Semiconductor plants need a replaceable three-zone tubular heating element for horizontal diffusion furnaces. It surrounds a quartz process tube of 150 mm diameter, in which 100 mm wafers are oxidised, doped and annealed. Technicians lift it into the furnace, connect it from above and change failed temperature probes without removing it. It runs for months on end in air. No zinc, copper or paint may be used in it, because metals from them diffuse through hot quartz.

The furnace fixes these interfaces:

- Saddles fit a 300 mm round casing under its lower third, at least 50 mm from the ends.
- Soft collars close on flat end faces, 250 to 290 mm in diameter and 860 mm apart.
- Each end seats a fibre block 242 mm across and 18 mm deep.
- Three isolated windings, connected in phase, give 36, 48 and 36 V.
- Cables have 50 mm² DIN 46235 lugs for M8 bolts. The earth lead has an M6 lug.
- Each zone takes one 3 mm sheathed thermocouple from above.

| Target | Limit |
|---|---|
| Yearly volume | 300 |
| Process temperature | 600 to 1,200 °C, continuous |
| Heating power | at least 9 kW |
| Current per winding | at most 100 A |
| Heated length | at least 650 mm |
| Free passage for the tube | at least 160 mm diameter |
| Height above the casing | at most 40 mm |
| Mass, for a two-person lift | at most 35 kg |
| Casing, in the cabinet's draught | at most 250 °C |
| Cable lugs | at most 200 °C |
| Cable pull or push, any direction | 100 N per cable |
| Live metal to casing | at least 4 mm |
| Factory cost | at most €1,800 |

**Design reasoning**

## What the furnace leaves open

The saddles fix the outside at 300 mm and the tube needs 160 mm free. About 70 mm of radius remains for casing, insulation, wire and the wire's growth. Three cases govern the design:

- **Heat:** the wire runs at about 1,250 °C and the lugs must stay below 200 °C.
- **Growth:** the wire lengthens about 1.9% when hot, and creeps longer with age.
- **Cables:** 100 N acts on each connection, and neither the weld nor the hot wire should carry it.

| Choice | Taken | Alternative | Why it loses |
|---|---|---|---|
| Zones | one helix, tapped at four places | three coils with six leads | two more hot leads through the insulation |
| Wire alloy | FeCrAl, good to 1,400 °C | nickel-chromium | its limit is about 1,200 °C |
| Wire size | 7.5 mm | 5 mm | the same resistance needs only 18.4 m, so the surface load is 3.5 W/cm² |
| Wire support | single spacers | six combs, 748 mm long | 1% firing scatter is 7.5 mm, over half a pitch |
| Insulation | ceramic fibre | insulating brick | 26 litres at 0.8 kg/l weigh 21 kg against about 8, which takes the element to 43 kg |
| Lead | bent back, about 115 mm long | straight, 68 mm | it conducts 1.7 times the heat, and a push reaches the weld |
| Casing | one sprung wrap | closed tube | it cannot pass the tabs or squeeze the insulation |

## One wire for three windings

The windings are isolated, so neighbouring zones can share a tap. The coil has 20, 27 and 20 turns at 11 mm pitch on a 197 mm mean diameter, and is 737 mm long.

One turn is 0.619 m. At a hot resistivity of 1.51 µΩm, an end zone has 12.4 × 1.51 / 44.2 = 0.42 Ω and the centre zone 0.57 Ω. That draws 84 to 85 A and gives about 10 kW. Spread over 41.5 m of wire, this is 1.0 W/cm².

## Letting the wire grow without letting it sag

Six rows of 68 alumina spacers hold the turns. Two neighbours enclose each turn in a slot 8 mm wide with a 6 mm mouth, and the lips at the mouth carry the crown of the coil. The slot leaves 4 mm of radial room: 1.9 mm for heat, the rest for about 2% of ageing.

Each spacer is 10.85 mm wide on the 11 mm pitch. The 0.15 mm gap covers its own hot growth of 0.11 mm. The outer end is a dovetail, 13 mm wide, cemented between liner strips so that it cannot fall inward.

## Forty-one millimetres of fibre

The liner is 19 mm thick, the backing 10 mm and the blanket 12 mm. The blanket is 19 mm when free, and the casing squeezes it so that it holds the formed strips together. Backing seams fall midway between spacer rows, so no joint runs straight through both layers.

A vestibule at each end carries the three layers on steps. It seats the end block and narrows the bore to 178 mm, which shields the coil's ends.

## Getting current out and keeping cable loads off the weld

Each terminal is 3 mm FeCrAl strip. Copper is barred, and the wire's own alloy makes a like-to-like weld. The tab is 20 mm wide, so its full section is 60 mm² against the wire's 44 mm².

A steatite lock lines a 30 × 13 mm window in the shell and guides the tab over 11 mm of depth.

- **Pull:** the shoulders bear on about 7.2 mm² under the lock, at 14 MPa.
- **Sideways:** the lug is 16.5 mm above the lock, so bending is 100 × 16.5 / 30 = 55 MPa.
- **Push:** the flat run presses on a fibre packing at 100 / 436 = 0.23 MPa in full contact. It acts 15 mm from the run's middle, so the lock must also take a couple of 1.5 Nm.

## A probe between live turns

The normal gap between turns is 3.5 mm, too narrow for an insulated probe. An 8 mm gap everywhere would make 67 turns 1,039 mm long. Instead, five turns on each side of a port bow aside at the top, and the smallest gap left between them is 3.05 mm.

A closed alumina well of 6 mm passes through with 1 mm on each side. A hairpin clip in its collar grips the probe, which pulls out from above.

## Pieces and processes at 300 a year

| Piece | Material | Process and what it asks |
|---|---|---|
| Shell | stainless steel 304, 0.8 mm | laser-cut, rolled and polished; a real lap |
| End rings | stainless steel 304, 0.8 mm | spun; rounded corner, short flange |
| Coil | Kanthal FeCrAl | wound on a mandrel; one pitch, gentle bows |
| Terminals | Kanthal FeCrAl | laser-cut, bent, groove ground; 4 mm inside radii |
| Spacers | ceramic Al2O3 | die-pressed and fired; one shape everywhere |
| Wells | ceramic Al2O3 | pressed isostatically and fired; closed foot |
| Locks | ceramic steatite | die-pressed, drilled green and fired; play round the tab |
| Liner, backing | ceramic fibre board | vacuum-formed; even thickness, top strips cut afterwards |
| Vestibules | ceramic fibre board | routed from formed tube; plain steps |
| Packings | ceramic fibre board | cut flat |
| Blankets | ceramic fibre board, soft needled grade | cut flat and wrapped |
| Probe clips | nickel alloy 625 | bent from 0.8 mm wire |

Blind rivets, M3 rivet nuts, screws, wave washers and the M6 earth stud with its nut are bought in stainless steel.

## Building from the wire outward

1. Hold the coil on a collapsible mandrel and weld on the terminals.
2. Slide the slit top liner strip over the leads from the side, then place the packings.
3. Push in the spacers, and cement the other liner strips between the rows.
4. Add the backing, wells, clips, blankets, vestibules and end rings.
5. Spring the shell over the tabs, strap it tight and rivet it.
6. Set the rivet nuts, then cement and screw down the locks.
7. Weld on the earth stud, fit its washer and nut, and withdraw the mandrel.

## Check against the brief

| Target | Verdict |
|---|---|
| 300 a year | served by processes with little dedicated tooling |
| 600 to 1,200 °C | to be tested; the alloy's limit is 1,400 °C. Months on end in air aren't shown: wire creep and fibre shrinkage need an endurance run |
| 9 kW, 100 A | met: about 10 kW; 85 A hot, 89 A cold |
| Heated length 650 mm | met: 737 mm |
| Passage 160 mm | met: 178 mm, at the vestibules and well tips |
| Saddles, collars, end blocks | met: 300 mm shell, 860 mm over the rings, seats 242 × 18 mm; rivet heads clear the saddles |
| Lugs, probes, earth lead | met: 8.4 mm holes, 3.4 mm bores, M6 stud |
| Height 40 mm | met: 33 mm |
| Mass 35 kg | met: about 30 kg |
| Casing 250 °C | to be tested; estimate 180 °C, up to 215 °C beside a lock |
| Lugs 200 °C | to be tested; estimate 95 °C in the draught |
| Cable load 100 N | to be tested: stresses in the strip are low, at most 55 MPa against a yield of over 400 MPa, but the lock, its screws, the fibre packing and the liner wedge under it, about 2 mm thick at its thin end, need a pull and push test, and a packing that crushes must give way to denser board |
| Live gap 4 mm | met: 5 mm centred, 4.4 mm with all play to one side |
| No zinc, copper or paint | no zinc or paint; ISO 3506 allows A2 fasteners 4% copper, so their order must rule out copper-alloyed grades |
| €1,800 | not costed; served by one spacer shape, spun rings, a rolled shell and steatite locks; wire, spacers and assembly must be priced before release |

These weak spots remain:

- The leads hold the crown of the four welded turns. Heat growth there goes downward and takes 3.7 of the 4 mm, so later ageing must bend the lead. This stays open: the force on the weld must be worked out, and if it is too high, the slots must be deeper.
- Spacers at the top of a 1% scatter use up their growth gap, so each batch's mean width must be controlled.
- Lugs need two spanners, or the tightening torque reaches the ceramic lock; the fitting instructions must call for both.
- An open or sagged coil means replacing the whole element.

## A hot casing when the draught stops

If the cabinet's draught stops, the casing is estimated at 290 °C, above the limit. The fitting instructions therefore allow the element only in a cabinet with an airflow switch that then cuts the power to all three windings, even at the cost of the wafers in the tube. The switch is part of the furnace, so before release the buyer must confirm that the cabinet has it, and a test must show how far stored heat still warms the casing and lugs.

design.py (build123d, millimetres) builds the pieces and their assembly, and ends with product, the parts list, where each made piece names the folder of its shop programs. Its other words: joins: how the copies of a body hold; flexible: thin and springy; order: each copy with the way it comes from, and how far; show: about six seconds of the product at work; stands: false if it is held, hung or bolted down; mounted: what a wall, door or bench holds; set: formed after fitting; part_of: the larger machine; in_place: wound, tied or threaded where it sits; yearly: how many are made in a year; spec: the ratings, loads, sizes and flows of such a product.

FILE: design.py
"""Three-zone heating element for a horizontal diffusion furnace: 10 kW, 84 A at 36 + 48 + 36 V, 1200 C.
Transformers, fuses, thyristors, thermocouples and the over-temperature trip belong to the furnace, as does the
cabinet that guards the bare tabs and the hot shell."""
from collections import namedtuple
from math import acos, asin, cos, degrees, radians, sin, tan

from build123d import *

# The bore runs along y from the front face. Angles count from the top toward +x.

# Casing
SHELL_R, LENGTH, SHEET = 150, 860, 0.8
SHELL_SETBACK = 2
SEAM = -90
LAP, LAP_R, LAP_GAP = 20, 135, 0.05
SEAT_SAG = 0.07  # a flat head bears with its rim inside the curved sheet
RING_BORE, RING_CORNER = 248, 2
RING_DEPTH, RING_PLAY = 22, 0.25  # the flange inside the shell
RIVET_D, RIVET_HOLE, RIVET_HEAD, RIVET_DOME, RIVET_BULB, RIVET_TAIL = 3.2, 3.3, 6.4, 1, 4.6, 3  # ISO 15983
RIVET_FLOAT_HOLE = 4  # in all but the innermost sheet, to take up rolling and spinning errors
SEAM_RIVETS, SEAM_PITCH = 18, 46.5
RING_RIVETS, RING_RIVET_Y = 8, 14

# One left-hand helix, tapped at the top
WIRE, COIL_R, PITCH = 7.5, 98.5, 11
END_TURNS, CENTRE_TURNS = 20, 27  # 0.43 and 0.57 ohm hot, 1 W/cm2 of wire
SPREAD, SPREAD_TURNS, SPREAD_ARC = 2.25, 5, 9.5  # at the top the turns bow aside, and open 8 for each thermocouple guide
OVERRUN = 7.5  # degrees that each end runs on under its lead

# Spacers: two neighbours shut each turn in a slot, and their dovetails hang in the liner
ROWS, FIRST_ROW = 6, 11
SPACER_T, TIP_R, TIP_CORNER = 6, 94, 1
SLOT, MOUTH = 8, 6  # the lips at the mouth carry the crown of the coil
GROWTH = 4  # the coil's radius grows 1.9 when hot, and 1 more for each 1% that the wire lengthens with age
SPACER_GAP = 0.15  # a spacer grows 0.11 when hot
DOVETAIL_W, DOVETAIL_R, SPACER_TOP = 13, (118, 126), 127

# Fibre layers: vacuum-formed and pre-fired liner between the spacer rows and backing over them, then blanket
LINER_T, BACKING_T, BACKING_STRIPS = 19, 10, 3
BLANKET_FREE, BLANKET_T = 19, 12  # soft needled blanket, drawn and cut as the shell squeezes it
RIVET_LANE = 1.4  # degrees that each blanket stops short of the seam's rivet tails
FIBRE_PLAY, POCKET_PLAY, POCKET_CORNER = 0.25, 0.5, 1.5  # round what passes through the fibre

# Vestibule
BORE, SEAT, SEAT_DEPTH, VESTIBULE_LENGTH = 178, 242, 18, 48  # takes a quartz tube of 150 in its end blocks
RELIEF_R, RELIEF_DEPTH, RIM_PLAY = 144, 17, 0.4  # room for the rivet tails and the ring

# Terminals and lead locks
TAB_W, TAB_T, TAB_HEIGHT, TAB_CORNER, TAB_BEND, TAB_INSET = 20, 3, 33, 1.5, 4, 8
LEAD_W, LEAD_SLOPE, RUN_Z, SHOULDER_Z = 23, 30, 136.2, 143  # under the lock
LEAD_LAP, LEAD_SEAT = 2, 0.4  # a ground groove seats the lead's end on the wire for welding
LUG_HOLE, LUG_HEIGHT = 8.4, 20.5  # for a DIN 46235 lug of 50 mm2 on an M8 bolt, ISO 273 fine; the cable cools the tab
LOCK, LOCK_HEIGHT, LOCK_CORNER, LOCK_PLAY = (52, 18), 4, 2, 0.6
WINDOW, WINDOW_CORNER = (30, 13), 2
SCREW_D, SCREW_LENGTH, SCREW_HEAD, SCREW_HEAD_H, SCREW_KEY = 3, 10, 5.7, 1.65, 2  # sunk in the lock
SCREW_X, SCREW_SEAT, SCREW_HOLE, SCREW_POCKET = 20, 3.5, 3.7, 7.4
LOCK_WASHER, WASHER_T = (7, 3.2), 0.5
RIVNUT_D, RIVNUT_HOLE, RIVNUT_HEAD, RIVNUT_HEAD_H, RIVNUT_RELIEF = 4.9, 5.1, 6, 0.4, 0.6
RIVNUT_BULB, RIVNUT_BULB_DEPTH, RIVNUT_LENGTH = 6.5, 2.2, 6.5  # as set
BLANKET_WINDOW = [(6, WINDOW[1]), (9.2, RIVNUT_BULB + 2 * FIBRE_PLAY)]  # half angle and length, for spigot and rivet nuts

# Thermocouple guides
GUIDE_D, GUIDE_PROUD, PORT_D, PORT_TURNS = 12, 0.5, 13.5, 23
SLEEVE_D, GUIDE_BORE, GUIDE_MOUTH, GUIDE_FLOOR, COLLAR_D = 6, 3.4, 5, 1.2, 20  # for a sheathed probe of 3
CLIP_WIRE, CLIP_GAP, CLIP_LEG, CLIP_REACH = 0.8, 2.5, 11, 3.5  # each leg presses the probe with 3 N
CLIP_Z, CLIP_SLOT, CLIP_PLAY = 145.5, (5.2, 1.2), 0.3

# M6 weld stud on the far side, above the saddles; the lug of the furnace's earth lead bears on its flange
STUD_D, STUD_LENGTH, STUD_FLANGE, STUD_FLANGE_H, EARTH_ANGLE, EARTH_INSET = 6, 16, 14, 1.5, 60, 40
EARTH_WASHER, NUT_FLATS, NUT_H = (12, 6.4), 10, 5.2

# Worked-out sizes
MIDDLE = LENGTH / 2
AXIS_Z = SHELL_R + RIVET_DOME
INSIDE_R = SHELL_R - SHEET
RING_R = INSIDE_R - RING_PLAY
RIM_R = RING_R - SHEET - RIM_PLAY
LAP_TOP_R = SHELL_R + LAP_GAP + SHEET
LAP_SHIFT = SHELL_R + LAP_GAP - LAP_R
LAP_RAMP = degrees(acos((INSIDE_R - LAP_R) / LAP_SHIFT))
LAP_OVER = degrees(LAP / 2 / LAP_R)
SHELL_START = SEAM - degrees(LAP / 2 / SHELL_R)
SCREW_ANGLES = [degrees(asin(x / SHELL_R)) for x in (-SCREW_X, SCREW_X)]

BLANKET_R = INSIDE_R - BLANKET_T
BACKING_R = BLANKET_R - BACKING_T
LINER_R = BACKING_R - LINER_T
STRIP_ANGLE = FIRST_ROW - 180 / ROWS  # the middle of the top liner and backing strips
Layer = namedtuple("Layer", "radii arc end_y")
LINER = Layer((LINER_R, BACKING_R), (-180 / ROWS, 180 / ROWS), end_y=38)
BACKING = Layer((BACKING_R, BLANKET_R), (-180 / BACKING_STRIPS, 180 / BACKING_STRIPS), end_y=31)
BLANKET = Layer((BLANKET_R, INSIDE_R), (SEAM + RIVET_LANE, -SEAM), end_y=24)
OUTER_STEPS = [(RIM_R, BLANKET.end_y), (BLANKET_R, BACKING.end_y), (BACKING_R, LINER.end_y), (LINER_R, VESTIBULE_LENGTH)]
COLLAR_TOP = INSIDE_R * cos(asin(COLLAR_D / 2 / INSIDE_R))
CLIP_BEND = (CLIP_GAP + CLIP_WIRE) / 2

# The centre of the lead's return bend, from its tab
SLANT_OFFSET = WIRE / 2 - LEAD_SEAT
KNEE_R = TAB_BEND + TAB_T
KNEE_Z = RUN_Z - KNEE_R
KNEE_Y = (KNEE_Z - COIL_R) / tan(radians(LEAD_SLOPE)) - (KNEE_R + SLANT_OFFSET) / sin(radians(LEAD_SLOPE)) - TAB_INSET
PACKING = (LEAD_W, KNEE_Y + TAB_T / 2, RUN_Z - TAB_T - BACKING_R)
POCKET = (LEAD_W + 2 * POCKET_PLAY, KNEE_Y + KNEE_R + TAB_T / 2 + 2 * POCKET_PLAY)
POCKET_Y = (KNEE_Y + KNEE_R - TAB_T / 2) / 2

TURNS = 2 * END_TURNS + CENTRE_TURNS
COIL_Y = MIDDLE - TURNS * PITCH / 2
TAP_Y = COIL_Y + END_TURNS * PITCH
PORT_GAPS = [TURNS / 2 + i * PORT_TURNS for i in (-1, 0, 1)]  # in turns
BOWS = dict(sorted((round(gap + side * (i + 0.5)), side * SPREAD * (1 - i / SPREAD_TURNS))
                   for gap in PORT_GAPS for side in (-1, 1) for i in range(SPREAD_TURNS)))  # turn: how far aside
TABS_Y = [COIL_Y + TAB_INSET, TAP_Y + TAB_INSET, LENGTH - TAP_Y - TAB_INSET, LENGTH - COIL_Y - TAB_INSET]
PORTS_Y = [COIL_Y + gap * PITCH for gap in PORT_GAPS]
SEAM_Y = [MIDDLE + (i - (SEAM_RIVETS - 1) / 2) * SEAM_PITCH for i in range(SEAM_RIVETS)]
RINGS_Y = [RING_RIVET_Y, LENGTH - RING_RIVET_Y]
RING_ANGLES = [SEAM + i * 360 / RING_RIVETS for i in range(RING_RIVETS)]
ROW_ANGLES = [FIRST_ROW + i * 360 / ROWS for i in range(ROWS)]
ON_BASE = (Align.CENTER, Align.CENTER, Align.MIN)


def spacers_y(angle):
    """The middles of one row's spacers, which follow the lead of the helix."""
    return [COIL_Y + PITCH * (i + 0.5 - angle / 360) for i in range(TURNS + 1)]


def polar(radius, angle):
    return radius * sin(radians(angle)), radius * cos(radians(angle))


def outward(angle):
    x, z = polar(1, angle)
    return [x, 0, z]


def radial(angle, y, radius):
    """A place about the bore, with z pointing outward."""
    return Rot(Y=angle) * Pos(0, y, radius)


TABS = [Pos(Y=y) * Rot(Z=0 if y < MIDDLE else 180) for y in TABS_Y]
PORTS = [Pos(0, y, SHELL_R) for y in PORTS_Y]
SCREWS = [radial(a, y, SHELL_R) for a in SCREW_ANGLES for y in TABS_Y]


def make_shell():
    """One wrap of sheet. Its last stretch is rolled tighter about a shifted centre, so that it laps over the first."""
    lap_end, ramp = SEAM + LAP_OVER, SEAM - LAP_RAMP
    with BuildPart() as shell:
        with BuildSketch(Plane.XZ.offset(-MIDDLE)):
            with BuildLine():
                ends = []
                for skin in (0, SHEET):
                    wrap = ThreePointArc(*[polar(INSIDE_R + skin, a) for a in (SHELL_START, -SEAM, ramp)])
                    lap = ThreePointArc(*[Vector(polar(LAP_SHIFT, SEAM)) + polar(LAP_R + skin, a) for a in (ramp, SEAM, lap_end)])
                    Line(wrap @ 1, lap @ 0)
                    ends.append((wrap @ 0, lap @ 1))
                for inner, outer in zip(*ends):
                    Line(inner, outer)
            make_face()
        extrude(amount=MIDDLE - SHELL_SETBACK, both=True)
        with BuildSketch():
            with Locations(*[(0, y) for y in TABS_Y]):
                RectangleRounded(*WINDOW, WINDOW_CORNER)
            with Locations(*[(0, y) for y in PORTS_Y]):
                Circle(PORT_D / 2)
        extrude(amount=2 * SHELL_R, mode=Mode.SUBTRACT)
        with Locations(*[radial(SEAM, y, LAP_TOP_R) for y in SEAM_Y]):
            CounterBoreHole(RIVET_HOLE / 2, RIVET_FLOAT_HOLE / 2, SHEET + LAP_GAP / 2, 3 * SHEET)
        with Locations(*[radial(a, y, SHELL_R) for y in RINGS_Y for a in RING_ANGLES]):
            Hole(RIVET_FLOAT_HOLE / 2, 2 * SHEET)
        with Locations(*SCREWS):
            Hole(RIVNUT_HOLE / 2, 2 * SHEET)
    return shell.part


def make_end_ring():
    with BuildPart() as ring:
        with BuildSketch() as section:
            Polygon((RING_BORE / 2, 0), (RING_R, 0), (RING_R, RING_DEPTH), (RING_R - SHEET, RING_DEPTH),
                    (RING_R - SHEET, SHEET), (RING_BORE / 2, SHEET), align=None)
            fillet(section.vertices().sort_by_distance((RING_R - SHEET, SHEET))[0], RING_CORNER)
            fillet(section.vertices().sort_by_distance((RING_R, 0))[0], RING_CORNER + SHEET)
        revolve(axis=Axis.Y)
        with Locations(*[radial(a, RING_RIVET_Y, RING_R) for a in RING_ANGLES]):
            Hole(RIVET_HOLE / 2, 2 * SHEET)
    return ring.part


def make_vestibule():
    """The counterbore seats the process tube's end block; each outer step carries one fibre layer."""
    with BuildPart() as vestibule:
        with BuildSketch(Plane.XY.shift_origin((0, SHEET, 0))):
            for radius, depth in OUTER_STEPS:
                Rectangle(radius, depth - SHEET, align=Align.MIN)
            Rectangle(BORE / 2, VESTIBULE_LENGTH, align=Align.MIN, mode=Mode.SUBTRACT)
            Rectangle(SEAT / 2, SEAT_DEPTH, align=Align.MIN, mode=Mode.SUBTRACT)
            with Locations((RELIEF_R, 0)):
                Rectangle(SHELL_R - RELIEF_R, RELIEF_DEPTH, align=Align.MIN, mode=Mode.SUBTRACT)
        revolve(axis=Axis.Y)
    return vestibule.part


def helix_point(wound):
    x, z = polar(COIL_R, -wound)
    return Vector(x, PITCH * wound / 360, z)


def make_heating_coil():
    """Plain stretches in quarter turns, joined by the bows."""
    starts = [-OVERRUN, *[360 * turn + SPREAD_ARC for turn in BOWS]]
    ends = [*[360 * turn - SPREAD_ARC for turn in BOWS], 360 * TURNS + OVERRUN]
    with BuildPart() as coil:
        with BuildLine() as path:
            stretches = []
            for start, end in zip(starts, ends):
                quarters = round((end - start) / 90)
                step = (end - start) / quarters
                first = last = ThreePointArc(*[helix_point(start + i * step) for i in (0, 0.5, 1)])
                for i in range(2, quarters + 1):
                    last = TangentArc(last @ 1, helix_point(start + i * step), tangent=last % 1)
                stretches.append((first, last))
            for (_, before), (after, _), (turn, aside) in zip(stretches, stretches[1:], BOWS.items()):
                Spline(before @ 1, helix_point(360 * turn) + (0, aside, 0), after @ 0, tangents=(before % 1, after % 0))
        with BuildSketch(Plane(first @ 0, z_dir=first % 0)):
            Circle(WIRE / 2)
        sweep(path=path.wire(), clean=False)
    return coil.part


def make_terminal():
    """A bent-back lead: 115 of strip lie between the weld on the wire and the lug.
    Its shoulders bear under the lock and its run lies on the packing, so that neither pull nor push reaches the weld."""
    bend = TAB_BEND + TAB_T / 2
    on_wire = Vector(-TAB_INSET, COIL_R) + polar(SLANT_OFFSET + TAB_T / 2, -LEAD_SLOPE)
    with BuildPart() as terminal:
        with BuildSketch(Plane.YZ):
            with BuildLine():
                tab = Line((0, SHELL_R + TAB_HEIGHT), (0, RUN_Z + TAB_BEND))
                heel = JernArc(tab @ 1, tab % 1, bend, 90)
                run = Line(heel @ 1, (KNEE_Y, KNEE_Z + bend))
                knee = JernArc(run @ 1, run % 1, bend, LEAD_SLOPE - 180)
                Line(knee @ 1, on_wire + (knee % 1) * LEAD_LAP)
            trace(line_width=TAB_T)
            with Locations((-TAB_INSET, COIL_R)):
                Circle(WIRE / 2, mode=Mode.SUBTRACT)
        extrude(amount=LEAD_W / 2, both=True)
        with Locations((0, 0, SHOULDER_Z)), GridLocations(LEAD_W, 0, 2, 1):
            Box(LEAD_W - TAB_W, TAB_T, 2 * TAB_HEIGHT, align=ON_BASE, mode=Mode.SUBTRACT)
        fillet(terminal.edges().filter_by(Axis.Y).group_by(Axis.Z)[-1], TAB_CORNER)
        with Locations(Pos(Z=SHELL_R + LUG_HEIGHT) * Rot(X=90)):
            Hole(LUG_HOLE / 2, TAB_T)
    return terminal.part


def row_section():
    """A spacer row seen along the bore."""
    side = [(SPACER_T / 2, TIP_R), (SPACER_T / 2, DOVETAIL_R[0]), (DOVETAIL_W / 2, DOVETAIL_R[1]), (DOVETAIL_W / 2, BLANKET_R)]
    with BuildSketch(Plane.XZ, mode=Mode.PRIVATE) as section:
        Polygon(*side, *[(-x, z) for x, z in reversed(side)], align=None)
    return section.sketch


def make_spacer():
    """Half a slot on each side. The rounded tip springs two turns apart as it is pushed in."""
    with BuildPart() as spacer:
        with BuildSketch(Plane.YZ) as outline:
            with Locations((0, TIP_R)):
                Rectangle(PITCH - SPACER_GAP, SPACER_TOP - TIP_R, align=(Align.CENTER, Align.MIN))
                with GridLocations(PITCH, 0, 2, 1):
                    Rectangle(MOUTH, SLOT, mode=Mode.SUBTRACT)
            with Locations((0, COIL_R + GROWTH / 2)), GridLocations(PITCH, 0, 2, 1):
                SlotOverall(WIRE + GROWTH, SLOT, rotation=90, mode=Mode.SUBTRACT)
            fillet(outline.vertices().group_by(Axis.Y)[0], TIP_CORNER)
        extrude(amount=DOVETAIL_W, both=True)
        extrude(row_section(), amount=PITCH, both=True, mode=Mode.INTERSECT)
    return spacer.part


def sector(radii, arc, length, middle=MIDDLE):
    with BuildPart() as wedge:
        with BuildSketch(Plane.YZ.rotated((0, arc[0], 0))):
            with Locations((middle, sum(radii) / 2)):
                Rectangle(length, radii[1] - radii[0])
        revolve(axis=Axis.Y, revolution_arc=arc[1] - arc[0])
    return wedge.part


def fibre_strip(layer):
    return sector(layer.radii, layer.arc, LENGTH - 2 * layer.end_y)


def make_liner_strip():
    """Its sides carry the spacers' dovetails; its ends lie on the vestibules' noses."""
    with BuildPart() as strip:
        add(fibre_strip(LINER))
        for angle in LINER.arc:
            extrude(radial(angle, MIDDLE, 0) * row_section(), amount=MIDDLE, both=True, mode=Mode.SUBTRACT)
    return strip.part


def lead_slit(place):
    """The corners (y, z) of the saw cut for a lead's slant, which opens upward at its knee."""
    def edge(y, offset):
        return y, COIL_R + (y + TAB_INSET) * tan(radians(LEAD_SLOPE)) + offset / cos(radians(LEAD_SLOPE))

    under, over, end = SLANT_OFFSET - FIBRE_PLAY, SLANT_OFFSET + TAB_T + FIBRE_PLAY, KNEE_Y + KNEE_R + POCKET_PLAY
    corners = [edge(-TAB_INSET, under), edge(end, under), (end, KNEE_Z), (KNEE_Y, KNEE_Z), edge(KNEE_Y, over), edge(-TAB_INSET, over)]
    return [((place * Pos(Y=y)).position.Y, z) for y, z in corners]


def make_top_liner_strip():
    """Slit from one side, so that it slides over the welded leads."""
    with BuildPart() as strip:
        add(make_liner_strip(), rotation=(0, STRIP_ANGLE, 0))
        with BuildSketch(Plane.YZ.offset(-POCKET[0] / 2)):
            for place in TABS:
                Polygon(*lead_slit(place), align=None)
        extrude(amount=SHELL_R, dir=(1, 0, 0), mode=Mode.SUBTRACT)
        with Locations(*PORTS):
            Hole(SLEEVE_D / 2 + FIBRE_PLAY, SHELL_R)
    return strip.part


def make_backing_strip():
    return fibre_strip(BACKING)


def make_top_backing_strip():
    """A lead and its packing fill each window."""
    with BuildPart() as strip:
        add(make_backing_strip(), rotation=(0, STRIP_ANGLE, 0))
        with BuildSketch():
            with Locations(*TABS), Locations((0, POCKET_Y)):
                RectangleRounded(*POCKET, POCKET_CORNER)
        extrude(amount=SHELL_R, mode=Mode.SUBTRACT)
        with Locations(*PORTS):
            Hole(SLEEVE_D / 2 + FIBRE_PLAY, SHELL_R)
    return strip.part


def make_lower_blanket():
    return fibre_strip(BLANKET)


def make_upper_blanket():
    """Cut out for the locks' spigots, their rivet nuts and the guides' collars."""
    with BuildPart() as blanket:
        add(fibre_strip(BLANKET))
        for y in TABS_Y:
            for angle, length in BLANKET_WINDOW:
                add(sector((BACKING_R, SHELL_R), (-angle, angle), length, y), mode=Mode.SUBTRACT)
        with Locations(*PORTS):
            Hole(COLLAR_D / 2 + FIBRE_PLAY, 2 * BLANKET_T)
    return blanket.part


def make_lead_packing():
    """It fills the backing's window between the liner and the lead's run."""
    with BuildPart() as packing:
        Box(*PACKING, align=(Align.CENTER, Align.MIN, Align.MIN))
    return packing.part


def make_lead_lock():
    """It saddles the shell. Its spigot lines the window, keeps the live tab 5 from the steel and holds it over a depth of 11."""
    top = Plane.XY.offset(SHELL_R + LOCK_HEIGHT)
    with BuildPart() as lock:
        with BuildSketch(top):
            RectangleRounded(*LOCK, LOCK_CORNER)
        extrude(amount=-2 * LOCK_HEIGHT)
        chamfer(lock.edges().group_by(Axis.Z)[-1], 0.5)
        with BuildSketch(Plane.XZ):
            Circle(SHELL_R)
        extrude(amount=LOCK[1], both=True, mode=Mode.SUBTRACT)
        with BuildSketch(top):
            RectangleRounded(WINDOW[0] - LOCK_PLAY, WINDOW[1] - LOCK_PLAY, WINDOW_CORNER)
        extrude(amount=SHOULDER_Z - top.origin.Z)
        with BuildSketch(top):
            RectangleRounded(TAB_W + LOCK_PLAY, TAB_T + LOCK_PLAY, LOCK_PLAY)
        extrude(amount=-SHELL_R, mode=Mode.SUBTRACT)
        with Locations(*[radial(a, 0, SHELL_R + SCREW_SEAT + LOCK_HEIGHT) for a in SCREW_ANGLES]):
            CounterBoreHole(SCREW_HOLE / 2, SCREW_POCKET / 2, LOCK_HEIGHT)
        with Locations(*[radial(a, 0, SHELL_R) for a in SCREW_ANGLES]):
            Cylinder((RIVNUT_HEAD + LOCK_PLAY) / 2, 2 * RIVNUT_RELIEF, mode=Mode.SUBTRACT)
    return lock.part


def make_thermocouple_guide():
    """A well that passes between the live turns; its floor sets the probe's depth.
    The collar is shut in between backing and shell, and its cross slot holds the clip."""
    top = SHELL_R + GUIDE_PROUD
    with BuildPart() as guide:
        for size, low, high in ((SLEEVE_D, BORE / 2, BLANKET_R), (COLLAR_D, BLANKET_R, COLLAR_TOP), (GUIDE_D, COLLAR_TOP, top)):
            with Locations((0, 0, low)):
                Cylinder(size / 2, high - low, align=ON_BASE)
        fillet(guide.edges().sort_by(Axis.Z)[0], GUIDE_FLOOR)
        with Locations((0, 0, top)):
            CounterSinkHole(GUIDE_BORE / 2, GUIDE_MOUTH / 2, top - BORE / 2 - GUIDE_FLOOR)
        with BuildSketch(Plane.XZ.offset(-CLIP_REACH - CLIP_PLAY)):
            with Locations((0, CLIP_Z)):
                SlotOverall(*CLIP_SLOT, align=(Align.CENTER, Align.MIN))
        extrude(amount=COLLAR_D, mode=Mode.SUBTRACT)
    return guide.part


def make_probe_clip():
    """A hairpin spring, drawn free. Both legs cut across the guide's bore, and the probe spreads them."""
    with BuildPart() as clip:
        with BuildLine() as path:
            leg = Line((-CLIP_BEND, CLIP_REACH), (-CLIP_BEND, CLIP_REACH - CLIP_LEG))
            bow = JernArc(leg @ 1, leg % 1, CLIP_BEND, 180)
            Line(bow @ 1, (CLIP_BEND, CLIP_REACH))
        with BuildSketch(Plane(leg @ 0, z_dir=leg % 0)):
            Circle(CLIP_WIRE / 2)
        sweep(path=path.wire())
    return clip.part


def make_rivet(grip):
    """A blind rivet as set."""
    with BuildPart() as rivet:
        with BuildSketch(Plane.XZ):
            with BuildLine():
                body = Polyline((RIVET_HEAD / 2, 0), (RIVET_D / 2, 0), (RIVET_D / 2, -grip), (RIVET_BULB / 2, -grip),
                                (RIVET_BULB / 2, -grip - RIVET_TAIL / 2), (RIVET_D / 2, -grip - RIVET_TAIL),
                                (0, -grip - RIVET_TAIL), (0, -0.5), (1, -0.5), (1, RIVET_DOME))
                TangentArc(body @ 1, body @ 0, tangent=(1, 0))
            make_face()
        revolve(axis=Axis.Z)
    return rivet.part


def make_rivet_nut():
    """As set in the shell, whose outer face is at z = 0."""
    with BuildPart() as nut:
        Cylinder(RIVNUT_HEAD / 2, RIVNUT_HEAD_H, align=ON_BASE)
        with Locations((0, 0, -RIVNUT_LENGTH)):
            Cylinder(RIVNUT_D / 2, RIVNUT_LENGTH, align=ON_BASE)
        with Locations((0, 0, -RIVNUT_BULB_DEPTH)):
            Cylinder(RIVNUT_BULB / 2, RIVNUT_BULB_DEPTH - SHEET - SEAT_SAG, align=ON_BASE)
        CounterBoreHole(SCREW_D / 2, SCREW_HOLE / 2, RIVNUT_BULB_DEPTH)
    return nut.part


def make_lock_screw():
    with BuildPart() as screw:
        Cylinder(SCREW_HEAD / 2, SCREW_HEAD_H, align=ON_BASE)
        fillet(screw.edges().sort_by(Axis.Z)[-1], 1.2)
        with BuildSketch():
            Circle(SCREW_D / 2)
        extrude(amount=-SCREW_LENGTH)
        with BuildSketch(Plane.XY.offset(SCREW_HEAD_H)):
            RegularPolygon(SCREW_KEY / 2, 6, major_radius=False)
        extrude(amount=-1, mode=Mode.SUBTRACT)
    return screw.part


def make_washer(outside, bore):
    with BuildPart() as washer:
        Cylinder(outside / 2, WASHER_T, align=ON_BASE)
        Hole(bore / 2)
    return washer.part


def make_earth_stud():
    with BuildPart() as stud:
        Cylinder(STUD_FLANGE / 2, STUD_FLANGE_H, align=ON_BASE)
        Cylinder(STUD_D / 2, STUD_LENGTH, align=ON_BASE)
    return stud.part


def make_earth_nut():
    with BuildPart() as nut:
        with BuildSketch():
            RegularPolygon(NUT_FLATS / 2, 6, major_radius=False)
        extrude(amount=NUT_H)
        Hole(STUD_D / 2)
    return nut.part


if __name__ == "__main__":
    front = Pos(Z=AXIS_Z)
    rear = Pos(0, LENGTH, AXIS_Z) * Rot(Z=180)  # built like the front
    ring, vestibule, terminal, packing = make_end_ring(), make_vestibule(), make_terminal(), make_lead_packing()
    spacer, strip, backing = make_spacer(), make_liner_strip(), make_backing_strip()
    lock, screw, lock_washer, rivet_nut = make_lead_lock(), make_lock_screw(), make_washer(*LOCK_WASHER), make_rivet_nut()
    guide, clip = make_thermocouple_guide(), make_probe_clip()
    rivet, ring_rivet, lap_rivet = (make_rivet(2 * SHEET + more + SEAT_SAG / 2)
                                    for more in (LAP_GAP, RING_PLAY, LAP_GAP + RING_PLAY + SHEET))
    earth = front * radial(EARTH_ANGLE, LENGTH - EARTH_INSET, SHELL_R)
    assembly = Compound(children=[
        front * make_shell(),  # Shell-1
        *[end * ring for end in (front, rear)],  # End ring
        *[end * vestibule for end in (front, rear)],  # Vestibule
        front * Pos(Y=COIL_Y) * make_heating_coil(),  # Heating coil-1
        *[front * place * terminal for place in TABS],  # Terminal
        *[front * place * Pos(0, -TAB_T / 2, BACKING_R) * packing for place in TABS],  # Lead packing
        *[front * radial(a, y, 0) * spacer for a in ROW_ANGLES for y in spacers_y(a)],  # Spacer
        front * make_top_liner_strip(),  # Top liner strip-1
        *[front * Rot(Y=STRIP_ANGLE + i * 360 / ROWS) * strip for i in range(1, ROWS)],  # Liner strip
        front * make_top_backing_strip(),  # Top backing strip-1
        *[front * Rot(Y=STRIP_ANGLE + i * 360 / BACKING_STRIPS) * backing for i in range(1, BACKING_STRIPS)],  # Backing strip
        front * make_upper_blanket(),  # Upper blanket-1
        rear * Rot(Y=180) * make_lower_blanket(),  # Lower blanket-1
        *[front * Pos(Y=y) * lock for y in TABS_Y],  # Lead lock
        *[front * place * rivet_nut for place in SCREWS],  # Rivet nut
        *[front * place * Pos(Z=SCREW_SEAT) * lock_washer for place in SCREWS],  # Lock washer
        *[front * place * Pos(Z=SCREW_SEAT + WASHER_T) * screw for place in SCREWS],  # Lock screw
        *[front * Pos(Y=y) * guide for y in PORTS_Y],  # Thermocouple guide
        *[front * Pos(0, y, CLIP_Z + CLIP_WIRE / 2) * clip for y in PORTS_Y],  # Probe clip
        *[front * radial(SEAM, y, LAP_TOP_R) * rivet for y in SEAM_Y],  # Rivet
        *[front * radial(a, y, SHELL_R) * ring_rivet for a in RING_ANGLES[1:] for y in RINGS_Y],  # Ring rivet
        *[front * radial(SEAM, y, LAP_TOP_R) * lap_rivet for y in RINGS_Y],  # Lap rivet
        earth * make_earth_stud(),  # Earth stud-1
        earth * Pos(Z=STUD_FLANGE_H) * make_washer(*EARTH_WASHER),  # Earth washer-1
        earth * Pos(Z=STUD_FLANGE_H + WASHER_T) * make_earth_nut(),  # Earth nut-1
    ])


def copies(name, count, after=0):
    return [f"{name}-{after + i + 1}" for i in range(count)]


def put(names, way, travel):
    return {"put": names, "from": way, "travel": travel}


UP, FRONT, REAR = [0, 0, 1], [0, -1, 0], [0, 1, 0]
STEEL = {"material": "stainless steel 304", "finish": "polished stainless steel"}
A2 = {"material": "stainless steel 304", "finish": "stainless steel"}
FIBRE = {"material": "ceramic fibre board", "finish": "white ceramic"}
ALUMINA = {"material": "ceramic Al2O3", "finish": "white ceramic"}
# Powder-metallurgy wire, uncoated and dark with its own oxide
HEATER_WIRE = {"material": "kanthal FeCrAl", "finish": "blackened steel"}
SPACER_ROWS = [copies("Spacer", TURNS + 1, row * (TURNS + 1)) for row in range(ROWS)]
LINER_STRIPS = ["Top liner strip-1", *copies("Liner strip", ROWS - 1)]

product = {
    "name": "Diffusion furnace heating element",
    "yearly": 300,
    "part_of": "horizontal diffusion furnace",
    "stands": False,
    "mounted": ["Shell-1"],
    "pieces": {
        "Shell": {"folder": "shell", "flexible": True, **STEEL},  # springy until it is riveted, stiff after
        "End ring": {"folder": "end_ring", **STEEL},
        "Vestibule": {"folder": "vestibule", **FIBRE},
        "Heating coil": {"folder": "heating_coil", **HEATER_WIRE},
        "Terminal": {"folder": "terminal", "material": "kanthal FeCrAl", "finish": "stainless steel"},
        "Spacer": {"folder": "spacer", **ALUMINA},
        "Top liner strip": {"folder": "top_liner_strip", **FIBRE},
        "Liner strip": {"folder": "liner_strip", **FIBRE},
        "Top backing strip": {"folder": "top_backing_strip", **FIBRE},
        "Backing strip": {"folder": "backing_strip", **FIBRE},
        "Upper blanket": {"folder": "upper_blanket", **FIBRE},
        "Lower blanket": {"folder": "lower_blanket", **FIBRE},
        "Lead packing": {"folder": "lead_packing", **FIBRE},
        "Lead lock": {"folder": "lead_lock", "material": "ceramic steatite", "finish": "white ceramic"},
        "Thermocouple guide": {"folder": "thermocouple_guide", **ALUMINA},
        "Probe clip": {"folder": "probe_clip", "material": "nickel alloy 625", "finish": "stainless steel", "flexible": True},
        "Lock screw": {"bought": "ISO7380 M3x10", **A2},
        "Lock washer": {"bought": "DIN137 M3", **A2},  # a wave washer, drawn flat
        "Rivet nut": {"bought": "small-head blind rivet nut M3 A2", "set": True, **A2, "threads": [
            {"male": False, "d": SCREW_D, "pitch": 0.5, "from": [0, 0, -RIVNUT_BULB_DEPTH], "to": [0, 0, -RIVNUT_LENGTH]}]},
        # One rivet, drawn as set in three grips
        "Rivet": {"bought": "blind rivet ISO 15983 3.2 x 6 A2", "set": True, **A2},
        "Ring rivet": {"bought": "blind rivet ISO 15983 3.2 x 6 A2 in shell and ring", "set": True, **A2},
        "Lap rivet": {"bought": "blind rivet ISO 15983 3.2 x 6 A2 in three sheets", "set": True, **A2},
        "Earth stud": {"bought": "large-flange earth weld stud M6x16 A2", **A2, "threads": [
            {"male": True, "d": STUD_D, "pitch": 1, "from": [0, 0, STUD_FLANGE_H], "to": [0, 0, STUD_LENGTH]}]},
        "Earth washer": {"bought": "DIN137 M6", **A2},  # a wave washer, drawn flat
        "Earth nut": {"bought": "ISO4032 M6", **A2},
    },
    "joins": [
        *[[terminal, "Heating coil-1", "weld"] for terminal in copies("Terminal", 4)],  # TIG, across the whole width of the lead
        *[[spacer, "Heating coil-1", "snap"] for row in SPACER_ROWS for spacer in row],  # the turns spring shut behind the lips
        *[[spacer, strip, "glue"] for row, strip in zip(SPACER_ROWS, LINER_STRIPS) for spacer in row],
        *[[terminal, lock, "glue"] for terminal, lock in zip(copies("Terminal", 4), copies("Lead lock", 4))],
        ["Earth stud-1", "Shell-1", "weld"],  # short-cycle stud weld
    ],
    "order": [
        # A collapsible mandrel and tapes, left out here, hold the pieces until the shell is riveted
        {"put": ["Heating coil-1"]},
        put(copies("Terminal", 4), UP, 30),
        put(["Top liner strip-1"], outward(-90), 140),
        put(copies("Lead packing", 4), outward(90), 60),
        *[put([spacer], outward(a), 35) for a, row in zip(ROW_ANGLES, SPACER_ROWS) for spacer in row],
        *[put([strip], outward(a - 180 / ROWS), 60) for strip, a in zip(LINER_STRIPS[1:], ROW_ANGLES[1:])],
        put(["Top backing strip-1"], UP, 160),
        *[put([f"Backing strip-{i}"], outward(STRIP_ANGLE + i * 360 / BACKING_STRIPS), 90) for i in range(1, BACKING_STRIPS)],
        put(copies("Thermocouple guide", 3), UP, 70),
        put(copies("Probe clip", 3), FRONT, 25),
        put(["Upper blanket-1"], UP, 200),
        put(["Lower blanket-1"], outward(180), 160),
        put(["Vestibule-1"], FRONT, 60),
        put(["Vestibule-2"], REAR, 60),
        put(["End ring-1"], FRONT, 40),
        put(["End ring-2"], REAR, 40),
        {"put": ["Shell-1"], "in_place": "opened"},  # sprung open over the tabs, then strapped tight
        put(copies("Rivet", SEAM_RIVETS) + copies("Lap rivet", 2), outward(SEAM), 15),
        *[put(copies("Ring rivet", 2, 2 * i), outward(a), 15) for i, a in enumerate(RING_ANGLES[1:])],
        *[put(copies("Rivet nut", 4, 4 * i), outward(a), 15) for i, a in enumerate(SCREW_ANGLES)],
        put(copies("Lead lock", 4), UP, 50),
        *[put(copies(name, 4, 4 * i), outward(a), 15) for name in ("Lock washer", "Lock screw") for i, a in enumerate(SCREW_ANGLES)],
        *[put([f"Earth {part}-1"], outward(EARTH_ANGLE), 25) for part in ("stud", "washer", "nut")],
    ],
    "show": [{"light": False, "seconds": 1}, {"light": True, "seconds": 5}],
    "spec": {
        "size": [2 * SHELL_R, LENGTH, 2 * SHELL_R + TAB_HEIGHT], "grams": 30000,  # without rivet heads and earth stud; rounded
        "volts": 120, "watts": 10000,  # the sum of three transformer windings, not mains
        "wafer": 100, "range_c": [600, 1200],
        # A terminal's figure is the limit at its lug, in the cabinet's draught; its welded end is as hot as the wire
        "hot": {"Heating coil-1": 1250} | dict.fromkeys(copies("Terminal", 4), 200),
        "loads": [{"on": tab, "newtons": 100, "way": way, "at": [0, y, AXIS_Z + SHELL_R + LUG_HEIGHT]}  # a stiff cable's pull or push
                  for tab, y, way in zip(copies("Terminal", 4), TABS_Y, (FRONT, UP, outward(180), outward(90)))],
        # No public standard covers seats, ports and saddles
        "mates": [
            ["Vestibule-1", f"end block seat {SEAT}", [0, SHEET + SEAT_DEPTH, AXIS_Z], FRONT],
            ["Vestibule-2", f"end block seat {SEAT}", [0, LENGTH - SHEET - SEAT_DEPTH, AXIS_Z], REAR],
            *[[tab, "cable lug 50-8", [0, y - TAB_T / 2, AXIS_Z + SHELL_R + LUG_HEIGHT], FRONT] for tab, y in zip(copies("Terminal", 4), TABS_Y)],
            *[[port, "thermocouple port 3", [0, y, AXIS_Z + SHELL_R + GUIDE_PROUD], UP] for port, y in zip(copies("Thermocouple guide", 3), PORTS_Y)],
            ["Shell-1", f"furnace saddle {2 * SHELL_R}"],
        ],
    },
}
